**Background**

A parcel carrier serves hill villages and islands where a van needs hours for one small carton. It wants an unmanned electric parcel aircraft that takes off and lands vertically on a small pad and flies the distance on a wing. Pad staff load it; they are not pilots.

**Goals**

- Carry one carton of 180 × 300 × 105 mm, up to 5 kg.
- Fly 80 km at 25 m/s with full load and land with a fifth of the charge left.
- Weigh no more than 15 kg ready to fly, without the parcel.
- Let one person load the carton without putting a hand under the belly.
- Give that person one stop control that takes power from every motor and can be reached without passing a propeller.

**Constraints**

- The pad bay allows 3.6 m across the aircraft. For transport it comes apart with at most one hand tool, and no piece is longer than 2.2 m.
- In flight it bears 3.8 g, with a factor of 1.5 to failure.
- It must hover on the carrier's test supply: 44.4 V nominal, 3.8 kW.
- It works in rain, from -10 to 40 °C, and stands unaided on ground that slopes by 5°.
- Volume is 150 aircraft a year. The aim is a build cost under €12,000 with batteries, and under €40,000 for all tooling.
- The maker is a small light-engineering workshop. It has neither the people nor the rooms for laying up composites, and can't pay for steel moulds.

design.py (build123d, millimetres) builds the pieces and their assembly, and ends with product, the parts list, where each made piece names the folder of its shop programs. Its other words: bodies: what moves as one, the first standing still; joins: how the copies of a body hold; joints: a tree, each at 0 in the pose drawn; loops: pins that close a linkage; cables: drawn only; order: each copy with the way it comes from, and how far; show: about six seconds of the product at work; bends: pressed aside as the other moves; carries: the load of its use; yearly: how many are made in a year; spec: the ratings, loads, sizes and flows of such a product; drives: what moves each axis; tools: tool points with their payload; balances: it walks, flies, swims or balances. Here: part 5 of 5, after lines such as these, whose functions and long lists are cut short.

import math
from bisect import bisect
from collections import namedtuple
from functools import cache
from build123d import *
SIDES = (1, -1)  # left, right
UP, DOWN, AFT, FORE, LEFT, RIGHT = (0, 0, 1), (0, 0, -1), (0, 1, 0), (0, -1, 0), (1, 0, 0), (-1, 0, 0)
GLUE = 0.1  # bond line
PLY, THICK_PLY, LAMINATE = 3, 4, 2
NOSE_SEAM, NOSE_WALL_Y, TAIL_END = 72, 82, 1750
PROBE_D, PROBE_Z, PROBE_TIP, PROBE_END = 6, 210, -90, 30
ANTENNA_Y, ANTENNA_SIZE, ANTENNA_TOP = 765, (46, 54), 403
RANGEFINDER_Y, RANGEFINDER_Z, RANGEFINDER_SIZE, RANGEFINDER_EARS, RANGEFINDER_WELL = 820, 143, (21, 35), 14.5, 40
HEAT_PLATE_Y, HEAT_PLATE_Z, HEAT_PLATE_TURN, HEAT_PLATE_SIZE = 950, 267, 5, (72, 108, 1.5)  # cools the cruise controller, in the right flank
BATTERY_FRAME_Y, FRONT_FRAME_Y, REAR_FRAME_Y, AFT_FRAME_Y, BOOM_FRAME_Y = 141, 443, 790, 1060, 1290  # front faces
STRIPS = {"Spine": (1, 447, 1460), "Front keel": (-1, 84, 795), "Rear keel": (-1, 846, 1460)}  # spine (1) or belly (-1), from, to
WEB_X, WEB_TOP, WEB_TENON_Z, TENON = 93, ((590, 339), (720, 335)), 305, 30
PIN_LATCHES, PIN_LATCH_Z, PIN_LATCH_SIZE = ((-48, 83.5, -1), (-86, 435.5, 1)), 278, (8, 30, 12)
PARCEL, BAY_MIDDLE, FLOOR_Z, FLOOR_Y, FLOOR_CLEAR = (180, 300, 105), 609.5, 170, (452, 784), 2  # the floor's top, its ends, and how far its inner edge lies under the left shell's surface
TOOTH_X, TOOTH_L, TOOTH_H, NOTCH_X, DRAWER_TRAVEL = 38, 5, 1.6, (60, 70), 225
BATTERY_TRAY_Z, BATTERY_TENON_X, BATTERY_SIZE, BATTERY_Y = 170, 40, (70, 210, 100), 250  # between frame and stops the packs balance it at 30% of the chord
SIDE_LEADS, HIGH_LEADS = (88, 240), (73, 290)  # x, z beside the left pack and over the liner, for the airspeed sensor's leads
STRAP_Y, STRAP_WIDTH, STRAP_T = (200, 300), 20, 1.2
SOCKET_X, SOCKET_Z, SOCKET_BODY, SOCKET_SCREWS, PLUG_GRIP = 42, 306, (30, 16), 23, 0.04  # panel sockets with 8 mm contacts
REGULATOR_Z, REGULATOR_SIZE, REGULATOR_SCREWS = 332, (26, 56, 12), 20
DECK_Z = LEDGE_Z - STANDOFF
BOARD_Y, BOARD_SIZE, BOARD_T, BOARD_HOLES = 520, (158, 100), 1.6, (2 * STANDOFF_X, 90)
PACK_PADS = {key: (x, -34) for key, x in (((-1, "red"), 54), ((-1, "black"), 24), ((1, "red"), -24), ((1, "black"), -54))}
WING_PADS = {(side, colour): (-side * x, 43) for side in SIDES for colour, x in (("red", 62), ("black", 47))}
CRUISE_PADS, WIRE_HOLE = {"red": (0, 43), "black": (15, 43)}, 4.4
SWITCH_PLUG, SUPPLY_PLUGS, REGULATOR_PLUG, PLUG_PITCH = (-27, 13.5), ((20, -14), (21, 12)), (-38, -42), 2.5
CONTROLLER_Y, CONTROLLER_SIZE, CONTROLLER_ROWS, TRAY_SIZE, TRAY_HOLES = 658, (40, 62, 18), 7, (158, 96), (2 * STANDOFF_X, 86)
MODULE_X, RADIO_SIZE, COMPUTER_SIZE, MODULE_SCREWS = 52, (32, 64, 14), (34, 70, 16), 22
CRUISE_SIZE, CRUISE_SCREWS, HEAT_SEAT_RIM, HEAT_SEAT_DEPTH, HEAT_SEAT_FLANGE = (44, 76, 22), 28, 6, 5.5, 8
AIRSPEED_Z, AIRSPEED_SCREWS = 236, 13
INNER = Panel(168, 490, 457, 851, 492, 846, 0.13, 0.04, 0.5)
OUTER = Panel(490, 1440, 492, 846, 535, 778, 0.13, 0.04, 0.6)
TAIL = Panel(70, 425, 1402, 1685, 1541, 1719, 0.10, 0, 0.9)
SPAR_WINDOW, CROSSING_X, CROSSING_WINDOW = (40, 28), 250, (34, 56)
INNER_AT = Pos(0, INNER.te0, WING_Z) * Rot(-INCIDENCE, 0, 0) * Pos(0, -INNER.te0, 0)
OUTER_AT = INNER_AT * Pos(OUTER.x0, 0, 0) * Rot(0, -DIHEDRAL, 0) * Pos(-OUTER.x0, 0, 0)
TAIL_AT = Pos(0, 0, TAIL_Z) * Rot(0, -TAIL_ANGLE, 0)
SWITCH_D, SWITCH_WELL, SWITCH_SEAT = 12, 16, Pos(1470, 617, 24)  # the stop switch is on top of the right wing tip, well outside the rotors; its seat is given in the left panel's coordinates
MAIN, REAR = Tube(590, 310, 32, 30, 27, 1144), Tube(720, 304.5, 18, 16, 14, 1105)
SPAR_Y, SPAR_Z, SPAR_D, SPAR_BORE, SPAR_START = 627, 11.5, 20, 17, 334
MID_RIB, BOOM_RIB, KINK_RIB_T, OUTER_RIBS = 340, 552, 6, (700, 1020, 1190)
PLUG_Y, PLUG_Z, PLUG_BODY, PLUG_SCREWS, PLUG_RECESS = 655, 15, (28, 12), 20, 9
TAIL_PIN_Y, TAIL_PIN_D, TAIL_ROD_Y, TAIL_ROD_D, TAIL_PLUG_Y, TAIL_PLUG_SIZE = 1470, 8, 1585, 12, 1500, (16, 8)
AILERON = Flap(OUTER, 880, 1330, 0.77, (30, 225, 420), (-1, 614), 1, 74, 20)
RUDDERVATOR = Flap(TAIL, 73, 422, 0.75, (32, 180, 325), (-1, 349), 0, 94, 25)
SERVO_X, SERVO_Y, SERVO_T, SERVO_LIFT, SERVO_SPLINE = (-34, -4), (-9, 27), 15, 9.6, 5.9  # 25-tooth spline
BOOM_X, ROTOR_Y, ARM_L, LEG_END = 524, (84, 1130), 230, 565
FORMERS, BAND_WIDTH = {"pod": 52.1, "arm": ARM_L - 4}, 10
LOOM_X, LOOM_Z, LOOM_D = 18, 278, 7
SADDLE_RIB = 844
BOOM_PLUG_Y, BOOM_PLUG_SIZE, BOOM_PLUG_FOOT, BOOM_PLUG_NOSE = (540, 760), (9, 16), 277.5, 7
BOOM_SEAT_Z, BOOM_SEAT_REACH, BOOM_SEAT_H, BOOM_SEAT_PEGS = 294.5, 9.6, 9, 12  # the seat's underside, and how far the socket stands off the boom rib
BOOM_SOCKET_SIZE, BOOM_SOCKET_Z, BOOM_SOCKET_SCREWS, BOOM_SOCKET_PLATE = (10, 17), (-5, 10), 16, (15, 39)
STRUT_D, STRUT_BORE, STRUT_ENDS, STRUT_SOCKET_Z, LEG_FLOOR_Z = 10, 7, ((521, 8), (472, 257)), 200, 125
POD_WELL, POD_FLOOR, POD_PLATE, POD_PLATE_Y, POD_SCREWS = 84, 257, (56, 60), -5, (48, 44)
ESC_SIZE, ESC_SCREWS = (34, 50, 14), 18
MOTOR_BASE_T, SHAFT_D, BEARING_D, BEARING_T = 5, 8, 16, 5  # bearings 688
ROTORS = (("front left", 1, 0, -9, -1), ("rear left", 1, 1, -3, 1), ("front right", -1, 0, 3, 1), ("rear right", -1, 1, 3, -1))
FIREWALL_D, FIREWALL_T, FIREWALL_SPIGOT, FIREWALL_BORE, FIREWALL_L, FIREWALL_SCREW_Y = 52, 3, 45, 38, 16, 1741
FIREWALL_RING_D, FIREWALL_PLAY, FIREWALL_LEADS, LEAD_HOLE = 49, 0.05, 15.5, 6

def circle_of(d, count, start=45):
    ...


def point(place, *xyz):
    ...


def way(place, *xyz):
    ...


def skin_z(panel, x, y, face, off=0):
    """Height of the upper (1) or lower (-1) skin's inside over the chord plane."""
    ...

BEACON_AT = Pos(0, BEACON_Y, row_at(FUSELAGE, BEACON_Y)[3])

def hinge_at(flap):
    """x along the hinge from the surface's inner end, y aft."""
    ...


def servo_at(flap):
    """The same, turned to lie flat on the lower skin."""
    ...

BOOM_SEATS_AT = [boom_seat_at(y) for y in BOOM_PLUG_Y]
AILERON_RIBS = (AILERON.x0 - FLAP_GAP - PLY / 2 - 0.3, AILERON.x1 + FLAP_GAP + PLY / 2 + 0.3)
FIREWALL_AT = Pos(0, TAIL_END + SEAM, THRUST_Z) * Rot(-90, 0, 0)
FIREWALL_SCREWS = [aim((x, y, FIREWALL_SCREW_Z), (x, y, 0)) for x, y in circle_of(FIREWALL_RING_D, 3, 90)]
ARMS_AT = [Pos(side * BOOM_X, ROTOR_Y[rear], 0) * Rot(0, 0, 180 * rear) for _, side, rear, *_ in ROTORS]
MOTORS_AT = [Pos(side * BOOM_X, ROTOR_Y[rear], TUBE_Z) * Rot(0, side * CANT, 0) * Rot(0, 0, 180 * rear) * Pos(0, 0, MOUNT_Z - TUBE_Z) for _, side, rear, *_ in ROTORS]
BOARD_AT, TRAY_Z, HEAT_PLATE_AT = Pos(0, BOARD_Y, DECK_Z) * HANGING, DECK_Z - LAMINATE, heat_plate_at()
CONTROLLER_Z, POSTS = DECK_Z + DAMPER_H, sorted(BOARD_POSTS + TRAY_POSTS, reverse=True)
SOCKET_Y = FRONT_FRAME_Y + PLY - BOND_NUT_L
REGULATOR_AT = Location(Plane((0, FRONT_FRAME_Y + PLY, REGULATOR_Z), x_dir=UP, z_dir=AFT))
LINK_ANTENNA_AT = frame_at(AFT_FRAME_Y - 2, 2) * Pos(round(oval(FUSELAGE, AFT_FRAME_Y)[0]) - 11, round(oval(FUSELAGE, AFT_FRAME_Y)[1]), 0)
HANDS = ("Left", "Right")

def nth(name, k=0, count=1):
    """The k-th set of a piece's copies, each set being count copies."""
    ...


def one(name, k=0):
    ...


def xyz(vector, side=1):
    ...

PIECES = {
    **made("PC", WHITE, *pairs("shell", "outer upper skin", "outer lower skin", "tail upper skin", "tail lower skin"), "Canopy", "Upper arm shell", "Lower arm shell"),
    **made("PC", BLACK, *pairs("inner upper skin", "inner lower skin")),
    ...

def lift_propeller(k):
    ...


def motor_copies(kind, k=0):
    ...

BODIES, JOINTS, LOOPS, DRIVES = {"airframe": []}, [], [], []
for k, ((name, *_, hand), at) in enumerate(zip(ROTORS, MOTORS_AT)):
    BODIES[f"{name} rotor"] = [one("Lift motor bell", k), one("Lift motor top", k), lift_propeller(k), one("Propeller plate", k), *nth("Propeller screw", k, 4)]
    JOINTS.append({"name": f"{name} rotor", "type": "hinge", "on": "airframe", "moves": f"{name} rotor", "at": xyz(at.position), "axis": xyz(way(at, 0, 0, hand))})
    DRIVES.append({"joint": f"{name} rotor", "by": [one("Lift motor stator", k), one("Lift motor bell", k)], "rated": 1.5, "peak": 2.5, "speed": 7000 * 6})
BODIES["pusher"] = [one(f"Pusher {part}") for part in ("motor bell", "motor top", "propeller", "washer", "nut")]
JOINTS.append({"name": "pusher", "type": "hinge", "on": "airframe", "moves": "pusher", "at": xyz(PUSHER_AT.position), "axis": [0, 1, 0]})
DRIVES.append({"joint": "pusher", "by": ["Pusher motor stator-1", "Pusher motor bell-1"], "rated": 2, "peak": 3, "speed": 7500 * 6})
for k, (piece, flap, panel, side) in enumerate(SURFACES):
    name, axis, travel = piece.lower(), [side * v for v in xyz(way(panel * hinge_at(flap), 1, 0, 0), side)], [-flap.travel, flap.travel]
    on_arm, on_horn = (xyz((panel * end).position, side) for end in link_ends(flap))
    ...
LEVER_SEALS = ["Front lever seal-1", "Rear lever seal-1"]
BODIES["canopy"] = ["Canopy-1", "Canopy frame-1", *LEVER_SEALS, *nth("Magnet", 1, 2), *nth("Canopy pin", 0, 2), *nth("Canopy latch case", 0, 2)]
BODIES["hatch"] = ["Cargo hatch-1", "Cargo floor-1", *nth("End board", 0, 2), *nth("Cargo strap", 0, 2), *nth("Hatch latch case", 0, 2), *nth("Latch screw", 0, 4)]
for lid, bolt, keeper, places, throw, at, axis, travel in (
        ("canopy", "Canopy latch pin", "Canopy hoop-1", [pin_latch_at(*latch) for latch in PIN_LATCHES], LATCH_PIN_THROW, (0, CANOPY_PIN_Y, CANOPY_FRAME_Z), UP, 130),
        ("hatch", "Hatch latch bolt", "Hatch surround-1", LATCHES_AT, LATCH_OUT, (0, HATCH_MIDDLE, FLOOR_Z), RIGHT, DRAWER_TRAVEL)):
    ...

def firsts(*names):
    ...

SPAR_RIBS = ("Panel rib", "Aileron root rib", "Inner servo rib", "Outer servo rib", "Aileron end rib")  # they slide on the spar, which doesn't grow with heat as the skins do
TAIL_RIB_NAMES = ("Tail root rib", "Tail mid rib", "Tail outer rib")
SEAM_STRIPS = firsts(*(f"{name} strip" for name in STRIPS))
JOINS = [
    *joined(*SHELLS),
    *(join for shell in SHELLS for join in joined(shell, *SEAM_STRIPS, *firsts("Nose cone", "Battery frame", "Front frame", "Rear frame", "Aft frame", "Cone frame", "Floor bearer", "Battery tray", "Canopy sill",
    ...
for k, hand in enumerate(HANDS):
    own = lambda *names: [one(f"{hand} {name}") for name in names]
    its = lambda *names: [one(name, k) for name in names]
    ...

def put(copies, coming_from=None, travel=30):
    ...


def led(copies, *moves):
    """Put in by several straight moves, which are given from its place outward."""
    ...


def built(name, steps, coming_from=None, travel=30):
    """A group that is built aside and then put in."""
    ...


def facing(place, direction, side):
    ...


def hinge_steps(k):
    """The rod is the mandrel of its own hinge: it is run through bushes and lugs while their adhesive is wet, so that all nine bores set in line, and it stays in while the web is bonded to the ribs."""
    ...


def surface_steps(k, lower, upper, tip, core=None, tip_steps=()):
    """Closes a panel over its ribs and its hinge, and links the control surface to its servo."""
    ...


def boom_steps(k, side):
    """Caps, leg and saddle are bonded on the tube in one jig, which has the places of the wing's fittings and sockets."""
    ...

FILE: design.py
def wing_steps(k, side):
    """Bonded on a jig that holds the root rib, two gauge rods in the sleeves, and the ribs' noses and tails."""
    hand, out, along = HANDS[k], (side, 0, 0), facing(OUTER_AT, LEFT, side)
    above, below = facing(INNER_AT, UP, side), facing(INNER_AT, DOWN, side)
    return [
        put(one("Root rib", k)), put([one("Wing tongue", k), *nth("Plug nut", k, 2)], out, 50),
        put([one("Main wing sleeve", k), one("Rear wing sleeve", k)], out), put(one("Mid rib", k), out, 260), put(one(f"{hand} inner splice"), out, 260), put(one("Kink rib", k), out, 110),
        put([one("Front boom fitting", k), one("Rear boom fitting", k)], out, 90),
        *built(f"{hand.lower()} boom rib", [put(one("Boom rib", k)), put(nth("Boom seat", k, 2), facing(OUTER_AT, RIGHT, side))], out, 60),
        put([one(f"{hand} outer splice"), one("Sleeve stop", k)], out), put(one("Spar", k), along, 260), *(put(one(rib, k), along, 920) for rib in SPAR_RIBS[:-1]),
        *built(f"{hand.lower()} aileron hinge", [*hinge_steps(k), put(one(SPAR_RIBS[-1], k), facing(OUTER_AT * hinge_at(AILERON), LEFT, side), 180)], along, 620),
        *built(f"{hand.lower()} inner floor", [put(one(f"{hand} inner lower skin")), put(firsts(f"{hand} root bay core", f"{hand} kink bay core"), above)], below, 60),
        *built(f"{hand.lower()} inner roof", [put(one(f"{hand} inner upper skin")), put(one(f"{hand} inner core"), below, 60)], above, 60),
        *surface_steps(k, *firsts(f"{hand} outer lower skin", f"{hand} outer upper skin", f"{hand} wing tip", f"{hand} outer core"), SWITCH_STEPS * (side < 0)),
        put(one("Rod stop screw", k), facing(OUTER_AT * hinge_at(AILERON), DOWN, side)), put(one("Wing plug", k), (-side, 0, 0)), put(nth("Plug screw", k, 2), (-side, 0, 0)),
        *(put([one("Boom socket", i), one("Boom socket plate", i)], DOWN) for i in (2 * k, 2 * k + 1)), put(nth("Boom socket screw", k, 4), DOWN),
        *built(f"{hand.lower()} boom", boom_steps(k, side), DOWN, 80), put(nth("Boom screw", k, 4), DOWN, 40)]


def tail_steps(k, side):
    """Bonded on a jig that has a tail root's face and two sleeves, with the lock screw in the pin."""
    hand, along = HANDS[k], facing(TAIL_AT, LEFT, side)
    return [put(one("Tail root rib", k)), put(one("Tail pin", k), facing(TAIL_AT, RIGHT, side), 110), put([one("Tail rod", k), one("Tail plug", k)], along, 80), *(put(one(rib, k), along, 180) for rib in TAIL_RIB_NAMES[1:]),
            *built(f"{hand.lower()} ruddervator hinge", hinge_steps(k + 2), facing(TAIL_AT * hinge_at(RUDDERVATOR), AFT, side), 60),
            *surface_steps(k + 2, *firsts(f"{hand} tail lower skin", f"{hand} tail upper skin"), one("Tail tip", k))]


AVIONICS_STEPS = [
    put("Avionics tray-1"), put(firsts("Radio", "Companion computer"), DOWN), put([*nth("Module screw", 0, 4), *nth("Damper", 0, 4)], UP), put(nth("Damper screw", 0, 4), DOWN),
    *built("autopilot", [put("Controller plate-1"), put("Flight controller-1", DOWN), put(nth("Module screw", 2, 2), UP)], UP), put(nth("Damper screw", 1, 4), UP)]
# Board and tray are fitted before the shells close; later they come out through the hatch, once the liner is down
CORE_STEPS = [
    put("Liner cleat-1"), put(nth("Liner nut", 0, 2), UP),
    *(step for k, side in enumerate(SIDES) for step in built(f"{HANDS[k].lower()} web", [
        put(one("Side web", k)), put(one("Ledge", k), (-side, 0, 0)), put(nth("Standoff", k, 4), DOWN), put(nth("Ledge screw", k, 4), UP)], (side, 0, 0))),
    *built("front bulkhead", [put("Front frame-1"), put([*nth("Bonding nut", 0, 4), "Servo regulator-1", "Runner-1"], AFT), put(nth("Battery socket", 0, 2), FORE),
                              put([*nth("Battery socket screw", 0, 4), *nth("Regulator screw", 0, 2)], FORE)], FORE),
    *built("rear bulkhead", [put("Rear frame-1"), put("Runner-2", FORE)], AFT),
    put("Battery tray-1", FORE), put(nth("Battery stop", 0, 2), UP), put("Battery frame-1", FORE), put("Canopy sill-1", FORE), put([*nth("Magnet", 0, 2), "Canopy hoop-1"], UP, 130),
    put("Power board-1", DOWN, 220), *built("avionics", AVIONICS_STEPS, DOWN, 220), put([*nth("Board screw", 0, 4), *nth("Tray screw", 0, 4)], DOWN, 200)]
NOSE_STEPS = [
    put("Nose cone-1"), put("Pitot probe-1", FORE, 60), put("Airspeed sensor-1", AFT), put(nth("Sensor screw", 0, 2), AFT)]
# The switch's nut comes through the front slot in the right wing tip's wall, before the tip closes the wing
SWITCH_STEPS = [
    put("Arming switch-1", facing(OUTER_AT, UP, -1), 40),
    led("Switch nut-1", *(Vector(facing(OUTER_AT, direction, -1)) * far for direction, far in ((DOWN, 16), (FORE, 35), (RIGHT, 60))))]
CANOPY_STEPS = [
    put("Canopy frame-1"), put([*nth("Magnet", 1, 2), *nth("Canopy pin", 0, 2)], DOWN), put("Canopy-1", UP, 120),
    *(led([one("Canopy latch case", k), one("Canopy latch pin", k)], (18 - x, 0, 0), (0, -shoots * 70, 0), (0, 0, -60)) for k, (x, _, shoots) in enumerate(PIN_LATCHES)), put(LEVER_SEALS, RIGHT)]
HATCH_STEPS = [
    put("Cargo hatch-1"), *(put([one("Hatch latch case", k), one("Hatch latch bolt", k)], LEFT) for k in range(2)), put(nth("Latch screw", 0, 4), RIGHT),
    *built("cargo floor", [put("Cargo floor-1"), put(nth("End board", 0, 2), UP), {"put": nth("Cargo strap", 0, 2), "in_place": "threaded"}], LEFT, 60)]


def closed(lid, lid_steps, name, steps, coming_from, travel):
    """A lid is built first, and what it closes is brought to it while its latches are drawn."""
    group, step = built(name, steps, coming_from, travel)
    return [*lid_steps, group, {**step, "aside": {BODIES[joint["moves"]][0]: [joint["range"][1] * v for v in joint["axis"]] for joint in JOINTS if joint["on"] == lid}}]


# The centre sleeves and root fairings are bonded with the joiners in them, on the wings' jig; the tail's sleeves with a gauge panel in them and its lock screw tight
FUSELAGE_STEPS = [
    put("Right shell-1"), put(firsts("Right vent screen", "Heat seat", "Hatch surround"), LEFT, 120), *(put(strip, (0.3, 0, -face), 40) for strip, (face, *_) in zip(SEAM_STRIPS, STRIPS.values())),
    *built("core", CORE_STEPS, LEFT, 260), *built("aft bulkhead", [put("Aft frame-1"), put(firsts("Link antenna", "Cellular antenna"), FORE)], LEFT, 200),
    put(firsts("Floor bearer", "Cone frame", "Front tail frame", "Rear tail frame", "Tail cone", "Rangefinder seat"), LEFT, 150), *built("nose", NOSE_STEPS, LEFT, 200),
    *built("left half", [put("Left shell-1"), put("Left vent screen-1", RIGHT, 120)], LEFT, 150),
    put("Canopy gasket-1", UP, 120), put(firsts("Front canopy tape", "Rear canopy tape"), UP, 120), put("Hatch gasket-1", RIGHT, 60),
    put(firsts("Main centre sleeve", "Rear centre sleeve"), LEFT, 320), put(firsts("Main joiner", "Rear joiner"), LEFT, 760),
    *built("antenna", [put("Antenna housing-1"), put("Satellite receiver-1", DOWN, 40)], UP), put("Beacon-1", UP),
    put("Fin rod-1", DOWN), put("Ventral fin-1", DOWN, 200), put("Foot pad-3", DOWN), put("Rangefinder-1", DOWN, 40), put(nth("Sensor screw", 1, 2), DOWN),
    *(step for k, side in enumerate(SIDES) for step in (
        put(one(f"{HANDS[k]} root fairing"), (side, 0, 0), 520), put(one(f"{HANDS[k]} root fillet"), (side, 0, 0), 100),
        put([one("Root socket", k), one("Root socket plate", k)], (side, 0, 0)), put(nth("Socket screw", k, 2), (side, 0, 0)),
        put(one(f"{HANDS[k]} tail root"), facing(TAIL_AT, LEFT, side), 60), put([one(f"Tail {part}", k) for part in ("socket", "rod sleeve", "pin sleeve")], facing(TAIL_AT, LEFT, side), 70))),
    put("Firewall ring-1", AFT), *built("cruise drive", [put("Firewall-1"), put(nth("Cable bush", 0, 3), AFT), put(motor_copies("Pusher"), AFT), put(nth("Pusher screw", 0, 4), FORE)], AFT),
    *(put(one("Firewall screw", k), way(FIREWALL_AT * at, *UP)) for k, at in enumerate(FIREWALL_SCREWS)),
    *built("cruise unit", [put("Heat plate-1"), put("Cruise controller-1", way(HEAT_PLATE_AT, *DOWN)), put(nth("Module screw", 3, 2), way(HEAT_PLATE_AT, *UP))], way(HEAT_PLATE_AT, *UP), 50),
    put(nth("Heat plate screw", 0, 6), way(HEAT_PLATE_AT, *UP)),
    led("Hold liner-1", (0, 9, 0), (0, 0, -9), (-DRAWER_TRAVEL, 0, 0)), led(nth("Liner screw", 0, 2), (0, 0, -12), (-DRAWER_TRAVEL, 0, 0)),
    put(nth("Battery", 0, 2), UP, 220), {"put": nth("Battery strap", 0, 2), "in_place": "tied"}, put(nth("Battery plug", 0, 2), FORE)]
ORDER = [
    *closed("hatch", HATCH_STEPS, "closed fuselage", closed("canopy", CANOPY_STEPS, "fuselage", FUSELAGE_STEPS, DOWN, 130), LEFT, DRAWER_TRAVEL),
    *(step for k, side in enumerate(SIDES) for step in (
        *built(f"{HANDS[k].lower()} wing", wing_steps(k, side), (side, 0, 0), 440), put([one(f"Wing lock {part}", k) for part in ("pin", "handle", "button")], way(INNER_AT, *UP), 50),
        *built(f"{HANDS[k].lower()} tail", tail_steps(k, side), facing(TAIL_AT, LEFT, side), 80), put(one("Tail lock screw", k), facing(TAIL_AT, DOWN, side), 20))),
    *(put(copies, way(at, *UP)) for k, at in enumerate(MOTORS_AT) for copies in (lift_propeller(k), one("Propeller plate", k), nth("Propeller screw", k, 4))),
    put("Pusher propeller-1", AFT), put("Pusher washer-1", AFT), put("Pusher nut-1", AFT)]


# Wiring. A way is a row of stops, each a point and the direction there

def cable(d, colour, stops, side=1):
    return {"d": d, "finish": f"{colour} rubber", "through": [["airframe", xyz(at, side), xyz(Vector(direction).normalized(), side)] for at, direction in stops]}


def lead(stops, side=1, signals=1):
    """Supply, signals and return, side by side."""
    colours = ("red", *("orange", "white")[:signals], "black")
    return [cable(1.2, colour, [(Vector(at) + Vector(1, 1, 1) * 0.7 * ((signals + 1) / 2 - k), direction) for at, direction in stops], side) for k, colour in enumerate(colours)]


def within(place, *stops):
    return [(point(place, *at), way(place, *direction)) for at, direction in stops]


def through_ribs(panel, place, y, *xs):
    return within(place, *(((x, y, (skin_z(panel, x, y, 1) + skin_z(panel, x, y, -1)) / 2), LEFT) for x in xs))


UNDER_SLEEVES = MAIN.z - MAIN.sleeve / 2 - 3
POLE = {"red": 1, "black": -1}
WING_PLUG_END, ROOT_SOCKET_END = INNER.x0 + 12, INNER.x0 - PLUG_RECESS - 12


def on_board(pad, direction, aside=0):
    return point(BOARD_AT, pad[0] + aside, pad[1], BOARD_T), direction


def on_controller(column, row, direction, aside=0):
    """One of the autopilot's fourteen sockets; each takes one lead."""
    return (column * CONTROLLER_SIZE[0] / 4 + aside, CONTROLLER_Y + (row - (CONTROLLER_ROWS - 1) / 2) * CONTROLLER_SIZE[1] / (CONTROLLER_ROWS + 1), CONTROLLER_Z - CONTROLLER_SIZE[2] + 1), direction


def over_hold(x, y, direction=AFT):
    """Between the liner and the sleeves."""
    return (x, y, UNDER_SLEEVES), direction


def under_module(side, y, direction):
    """On the radio (1) or the computer."""
    return (MODULE_X, y, TRAY_Z - (RADIO_SIZE if side > 0 else COMPUTER_SIZE)[2]), direction


def past_packs(side, aside=0):
    """From the nose along a pack, up behind it, and through the front frame over the liner."""
    (x, z), (high_x, high_z) = SIDE_LEADS, HIGH_LEADS
    return [((side * 0.66 * x, 108, z + aside), (side, 0.25, 0)), *(((side * x, y, z + aside), AFT) for y in (BATTERY_FRAME_Y - 4, STRAP_Y[1] + 30)),
            ((side * high_x, 390, z + 20 + aside), (0, 1, 1)), *(((side * high_x, y, high_z + aside), AFT) for y in (FRONT_FRAME_Y - 10, FRONT_FRAME_Y + 15))]


def to_cruise_controller(x, aside):
    """With a loop that lets the heat plate come out of the flank."""
    return [over_hold(x, REAR.y), over_hold(x, REAR_FRAME_Y), ((x + 20, 845, HEAT_PLATE_Z + 12 + aside), AFT),
            *within(HEAT_PLATE_AT, ((aside, -CRUISE_SIZE[1] / 2 - 25, -35), (0, 0.4, 1)), ((aside, -CRUISE_SIZE[1] / 2, -12), AFT))]


def into_root(offset):
    return within(INNER_AT, ((WEB_X + 14, PLUG_Y + offset, PLUG_Z), LEFT), ((ROOT_SOCKET_END, PLUG_Y + offset, PLUG_Z), LEFT))


def wing_loom(rear):
    """From the wing's plug under a sleeve and through the ribs, with slack between them, to a boom's socket."""
    tube, aft = (REAR, 1) if rear else (MAIN, -1)
    return [*within(INNER_AT, ((WING_PLUG_END, PLUG_Y + 8 * aft, PLUG_Z), LEFT), ((CROSSING_X, tube.y, skin_z(INNER, CROSSING_X, tube.y, -1) + 5), (0.3, aft, 0))),
            *(stop for x, slack in ((MID_RIB, 0), ((MID_RIB + OUTER.x0) / 2, 24), (OUTER.x0, 0)) for stop in through_ribs(INNER, INNER_AT, BOOM_PLUG_Y[rear] + aft * slack, x)),
            *within(BOOM_SEATS_AT[rear], ((-BOOM_SOCKET_SIZE[0] / 2, 0, BOOM_SOCKET_Z[1] - 4), LEFT))]


def pod_loom(rear):
    """From a boom's plug along the tube to a lift controller, on whose flank it lies."""
    out, rib = 1 - 2 * rear, SADDLE_RIB - 10 if rear else STRUT_ENDS[1][0] + 16
    return [*within(BOOM_SEATS_AT[rear], ((0, -out * BOOM_PLUG_SIZE[1] / 2, BOOM_PLUG_FOOT + 4 - BOOM_SEAT_Z), (0, -out, 0))), ((BOOM_X + LOOM_X, rib, LOOM_Z), (0, -out, 0)),
            *within(ARMS_AT[rear], *(((out * LOOM_X, y, LOOM_Z), FORE) for y in (ARM_L + 5, 110)), ((out * 23, FORMERS["pod"], LOOM_Z), (out * 0.3, -1, 0)), ((out * 29, 24, 272), (0, -1, -0.2)),
                    ((out * ESC_SIZE[0] / 2, -12, POD_FLOOR + 9), (-out * 0.65, -1, -0.1)))]


def lift_phase(rear, k):
    """Round the pod's inner side: long enough to be plugged with the controller hanging out of its window."""
    side = 2 * rear - 1
    return [*within(ARMS_AT[rear], ((side * ESC_SIZE[0] / 2, 9 - 4 * k, POD_FLOOR + 10), (side, -1, 0)), ((side * (37 - 3.5 * k), -18, 271), FORE), ((side * (20 - 2 * k), -44 + 3.5 * k, 274), (-side, -0.1, 0.2))),
            *within(MOTORS_AT[rear], ((side * 5 * (k - 1), -31, MOTOR_BASE_T + 3), UP))]


def aileron_lead():
    return [*within(INNER_AT, ((WING_PLUG_END, PLUG_Y, PLUG_Z), LEFT)), *through_ribs(INNER, INNER_AT, 672, MID_RIB, OUTER.x0),
            *through_ribs(OUTER, OUTER_AT, 672, BOOM_RIB, OUTER_RIBS[0], AILERON_RIBS[0], OUTER_RIBS[1]), *within(OUTER_AT * servo_at(AILERON), ((SERVO_X[0], 9, 2), LEFT))]


def switch_root(aside):
    """From the board, low over the liner, to the right wing's socket"""
    return [on_board(SWITCH_PLUG, DOWN, aside), ((4, BOARD_Y + 45 - aside, UNDER_SLEEVES - 4), (-1, 1, 0)), ((-76, PLUG_Y - aside, UNDER_SLEEVES - 4), RIGHT),
            *within(INNER_AT, *(((-x, PLUG_Y - aside, PLUG_Z - 3.5), RIGHT) for x in (WEB_X + 14, ROOT_SOCKET_END)))]


def switch_wing(aside):
    """From the wing's plug behind the spar, then under it and ahead of the servo to the stop switch; given for the left"""
    x = (OUTER_RIBS[0] + AILERON_RIBS[0]) / 2
    return [*within(INNER_AT, ((WING_PLUG_END, PLUG_Y - aside, PLUG_Z - 3.5), LEFT)), *through_ribs(INNER, INNER_AT, 660 - aside, MID_RIB, OUTER.x0),
            *through_ribs(OUTER, OUTER_AT, 660 - aside, BOOM_RIB, OUTER_RIBS[0]), *within(OUTER_AT, ((x, SPAR_Y - aside, skin_z(OUTER, x, SPAR_Y, -1) + 4), (1, -0.5, 0))),
            *through_ribs(OUTER, OUTER_AT, 582 - aside, AILERON_RIBS[0], *OUTER_RIBS[1:], AILERON_RIBS[1], OUTER.x1), *within(OUTER_AT * SWITCH_SEAT, ((aside, 0, -18), UP))]


def tail_lead():
    return [on_controller(1, 5, DOWN), over_hold(20, REAR.y - 15), over_hold(30, REAR_FRAME_Y), ((45, AFT_FRAME_Y, 300), AFT), ((28, BOOM_FRAME_Y, 300), AFT), ((18, TAIL_PIN_Y - 8, 304), AFT),
            *within(TAIL_AT, ((30, TAIL_PLUG_Y, 0), LEFT), ((TAIL.x0 - 11, TAIL_PLUG_Y, 0), LEFT))]


def ruddervator_lead():
    return [*within(TAIL_AT, ((TAIL.x0 + 9, TAIL_PLUG_Y, 0), LEFT), ((TAIL.x0 + 17.5, TAIL_PLUG_Y + 10, 2), AFT)), *within(TAIL_AT * servo_at(RUDDERVATOR), ((SERVO_X[0], 14, 2), (1, 1.2, 0)))]


def pusher_phase(k):
    x, (u, v) = 6 * (k - 1), circle_of(2 * FIREWALL_LEADS, 4, 180)[k]
    return [*within(HEAT_PLATE_AT, ((x, CRUISE_SIZE[1] / 2, -12), AFT), ((x, CRUISE_SIZE[1] / 2 + 22, -45), DOWN)), ((x + 20, AFT_FRAME_Y, 290), (0, 1, 0.15)),
            ((x, TAIL_PIN_Y, 340), AFT), ((x, TAIL_ROD_Y, 338), AFT),
            *within(FIREWALL_AT, ((u, v, -50), UP), ((u, v, FIREWALL_T + MOTOR_BASE_T + 3), UP))]


# Main rail: two 6S packs in series, 44.4 V, 86 A in hover and 245 A for seconds. Each pack has its own protection, and its red and black lead (8 AWG) reach the power board through its plug and socket.
#   Lift motors, 4, 50 A at most: three phase leads from the 60 A controller in the pod. Its loom (2 x 12 AWG PTFE and the throttle pair) parts at the boom's plug and comes from the wing's plug,
#   which two 10 AWG leads feed from the board through an 80 A fuse.
#   Pusher, 45 A at most: three phase leads from the 100 A cruise controller; two 10 AWG leads feed it from the board through a 60 A fuse, a throttle pair from the autopilot. No motor has a brake or an encoder.
# Stop: the arming switch is a changeover with three cores to the board by way of the right wing's plug, and commands two sets of six transistors, each with its own driver,
#   one behind the other in the return of all five controllers, whose throttle inputs are isolated.
#   At each arming the board closes each set alone, and the return must stay dead; the command must go from ground to supply, which proves all three cores.
#   Pushed in, it then charges the controllers through a fused 22 ohm resistor, and the transistors follow from half a second on, fully after three. Let out, it grounds the command: no drive has power, whatever the autopilot does.
#   While the rotors run, the autopilot's hold line keeps up a command that is already given, so that chatter, a lost plug or a broken core can't stop them; it can't give one. Without it an open core is a stop.
#   The autopilot reads both the command and the return's own voltage, and flashes the beacon whenever the drives are live.
# Servo rail: 7.4 V, 12 A, from the regulator, which the board feeds through a 3 A fuse, by way of the autopilot. Four servos, 2.5 A each when stalled: three cores through the wing's or the tail's plug.
# Avionics rails: two of 5 V, 3 A, from the board's converters, each with its own 2 A fuse, plug and cable; the autopilot runs on either. The first feeds satellite receiver, airspeed sensor, rangefinder (CAN, four cores each)
#   and beacon, the second radio and computer (serial, four cores each), each of which has a coaxial lead to its antenna.
# The heavy leads part at bullet plugs behind sockets and controllers, the thin ones end in keyed plugs that latch, and all are tied to the sleeves and frames that they pass, with a soft loop at the autopilot;
#   these plugs and ties aren't drawn
CABLES = [
    *(cable(5, colour, [((side * SOCKET_X - 7 * POLE[colour], BATTERY_Y + 90, BATTERY_TRAY_Z + THICK_PLY + BATTERY_SIZE[2]), UP), ((side * SOCKET_X - 7 * POLE[colour], SOCKET_Y - 20.5, SOCKET_Z), AFT)])
      for side, colour in PACK_PADS),
    *(cable(5, colour, [((side * SOCKET_X - 7 * POLE[colour], SOCKET_Y + 12, SOCKET_Z), AFT), ((-pad[0], BOARD_Y + pad[1] - 15, DECK_Z - BOARD_T - 15), AFT), on_board(pad, UP)]) for (side, colour), pad in PACK_PADS.items()),
    *(cable(4.5, colour, [on_board(WING_PADS[1, colour], DOWN), over_hold(60 + 6 * pole, MAIN.y), over_hold(76 + 2 * pole, PLUG_Y - 12 - 8 * pole, (1, 1, 0)), *into_root(-8 * pole)], side)
      for side in SIDES for colour, pole in POLE.items()),
    *(cable(4.5, colour, [on_board(pad, DOWN), over_hold(-pad[0], MAIN.y), *to_cruise_controller(-pad[0], 8 * POLE[colour])]) for colour, pad in CRUISE_PADS.items()),
    cable(2.5, "orange", [on_controller(-1, 6, DOWN), *to_cruise_controller(-7.5, 0)]),
    *(cable(3.5, "black", pusher_phase(k)) for k in range(3)),
    *(wire for side in SIDES for wire in (
        *(cable(LOOM_D, "black", loom(rear), side) for rear in (0, 1) for loom in (wing_loom, pod_loom)), *(cable(3, "black", lift_phase(rear, k), side) for rear in (0, 1) for k in range(3)),
        cable(3.5, "grey", [on_controller(1, 3, DOWN), ((28, PLUG_Y, 295), LEFT), ((76, PLUG_Y, 296), LEFT), *into_root(0)], side),
        *lead(aileron_lead(), side), *lead(tail_lead(), side), *lead(ruddervator_lead(), side),
        *lead([on_controller(1, 4, DOWN), over_hold(30, 672, LEFT), under_module(side, 682, UP)], side, 2),
        cable(3, "black", [under_module(side, 689, DOWN), over_hold(48, REAR.y - 10), ((44, REAR_FRAME_Y, 305), AFT), (point(LINK_ANTENNA_AT, 0, 20, 2), AFT)], side),
        {**cable(3, "clear", [((1.5, PROBE_END, PROBE_Z), AFT), ((3, 70, 208), AFT), ((3, NOSE_WALL_Y + 5, AIRSPEED_Z - 8.5), UP)], side), "finish": "clear"})),
    *(wire for colour, pole in POLE.items() for wire in (
        cable(1.6, colour, [on_board(REGULATOR_PLUG, DOWN, -PLUG_PITCH / 2 * pole), ((28 + 2 * pole, 471, 298), (-1, -1, 0)), ((18 + 2 * pole, 465, 314), UP), *within(REGULATOR_AT, ((-6, 20 + 2 * pole, REGULATOR_SIZE[2]), DOWN))]),
        cable(2, colour, [*within(REGULATOR_AT, ((-6, -20 + 2 * pole, REGULATOR_SIZE[2]), UP)), ((-14 + 2 * pole, 465, 312), DOWN), over_hold(-6 + 2 * pole, 490), over_hold(-5 + 2 * pole, MAIN.y + 25),
                          on_controller(-1, 1, UP, 1.5 * pole)]))),
    *(wire for colour, core in (("black", -1), ("white", 0), ("red", 1)) for wire in (
        cable(1.6, colour, switch_root(PLUG_PITCH * core)), cable(1.6, colour, switch_wing(PLUG_PITCH * core), -1))),

    *(cable(3.5, "grey", [on_board(plug, DOWN), over_hold(x, MAIN.y - 20), over_hold(x, MAIN.y + 15), on_controller(column, 0, UP)]) for plug, x, column in zip(SUPPLY_PLUGS, (-28, -20), (-1, 1))),
    *lead([((0, ANTENNA_Y, ANTENNA_TOP - 13 - GLUE), DOWN), ((4, 756, 330), DOWN), over_hold(10, REAR.y + 5, FORE), over_hold(10, 700, FORE), on_controller(1, 6, UP)], signals=2),
    *lead([((0, RANGEFINDER_Y, RANGEFINDER_Z + 11), UP), ((-34, 822, 220), UP), ((-38, 812, 272), UP), over_hold(-38, REAR_FRAME_Y, FORE), over_hold(-26, 675, FORE), on_controller(-1, 2, UP)], signals=2),
    *lead([((0, NOSE_WALL_Y + 9, AIRSPEED_Z), AFT), *past_packs(1), over_hold(24, MAIN.y - 20, (-0.3, 1, 0)), over_hold(18, MAIN.y + 30), on_controller(1, 1, UP)], signals=2),
    *lead([*within(BEACON_AT, ((0, 0, -8), DOWN)), ((0, AFT_FRAME_Y, 345), FORE), ((22, REAR_FRAME_Y, 305), FORE), over_hold(36, REAR.y + 10, FORE), over_hold(26, 675, FORE), on_controller(1, 2, UP)], signals=0)]


def deflected(aileron, elevator, rudder):
    return {"left aileron servo": aileron, "right aileron servo": -aileron, "left ruddervator servo": elevator + rudder, "right ruddervator servo": elevator - rudder}


def spun(lift, pusher):
    return {**{f"{name} rotor": 360 * lift for name, *_ in ROTORS}, "pusher": 360 * pusher}


product = {
    "name": "Lift-and-cruise VTOL parcel aircraft",
    "yearly": 150,
    "pieces": PIECES, "bodies": BODIES, "joins": JOINS, "joints": JOINTS, "loops": LOOPS, "drives": DRIVES,
    "tools": [{"on": "Cargo floor-1", "at": [0, BAY_MIDDLE, FLOOR_Z + PARCEL[2] / 2], "payload_kg": 5}],
    "carries": [{"on": ["Cargo floor-1"], "newtons": 50}],
    "bends": [[seal, one("Canopy latch pin", k)] for k, seal in enumerate(LEVER_SEALS)],
    "balances": True,
    "cables": CABLES,
    "order": ORDER,
    "show": [{"move": spun(3, 0), "seconds": 1.5, "steady": True}, {"move": spun(6, 3), "seconds": 1.5, "steady": True},
             {"move": {**spun(6, 5), **deflected(20, 0, 25)}, "seconds": 0.8, "steady": True}, {"move": {**spun(6, 8), **deflected(-20, 0, -25)}, "seconds": 1.2, "steady": True},
             {"move": {**spun(6, 10), **deflected(0, 25, 0)}, "seconds": 0.8, "steady": True}, {"move": {**spun(6, 12), **deflected(0, 0, 0)}, "seconds": 0.8, "steady": True}],
    # 20 kg at take-off less the parcel
    "spec": {"size": [3200, None, None], "grams": 15000, "volts": 44.4, "watts": 3800},
}
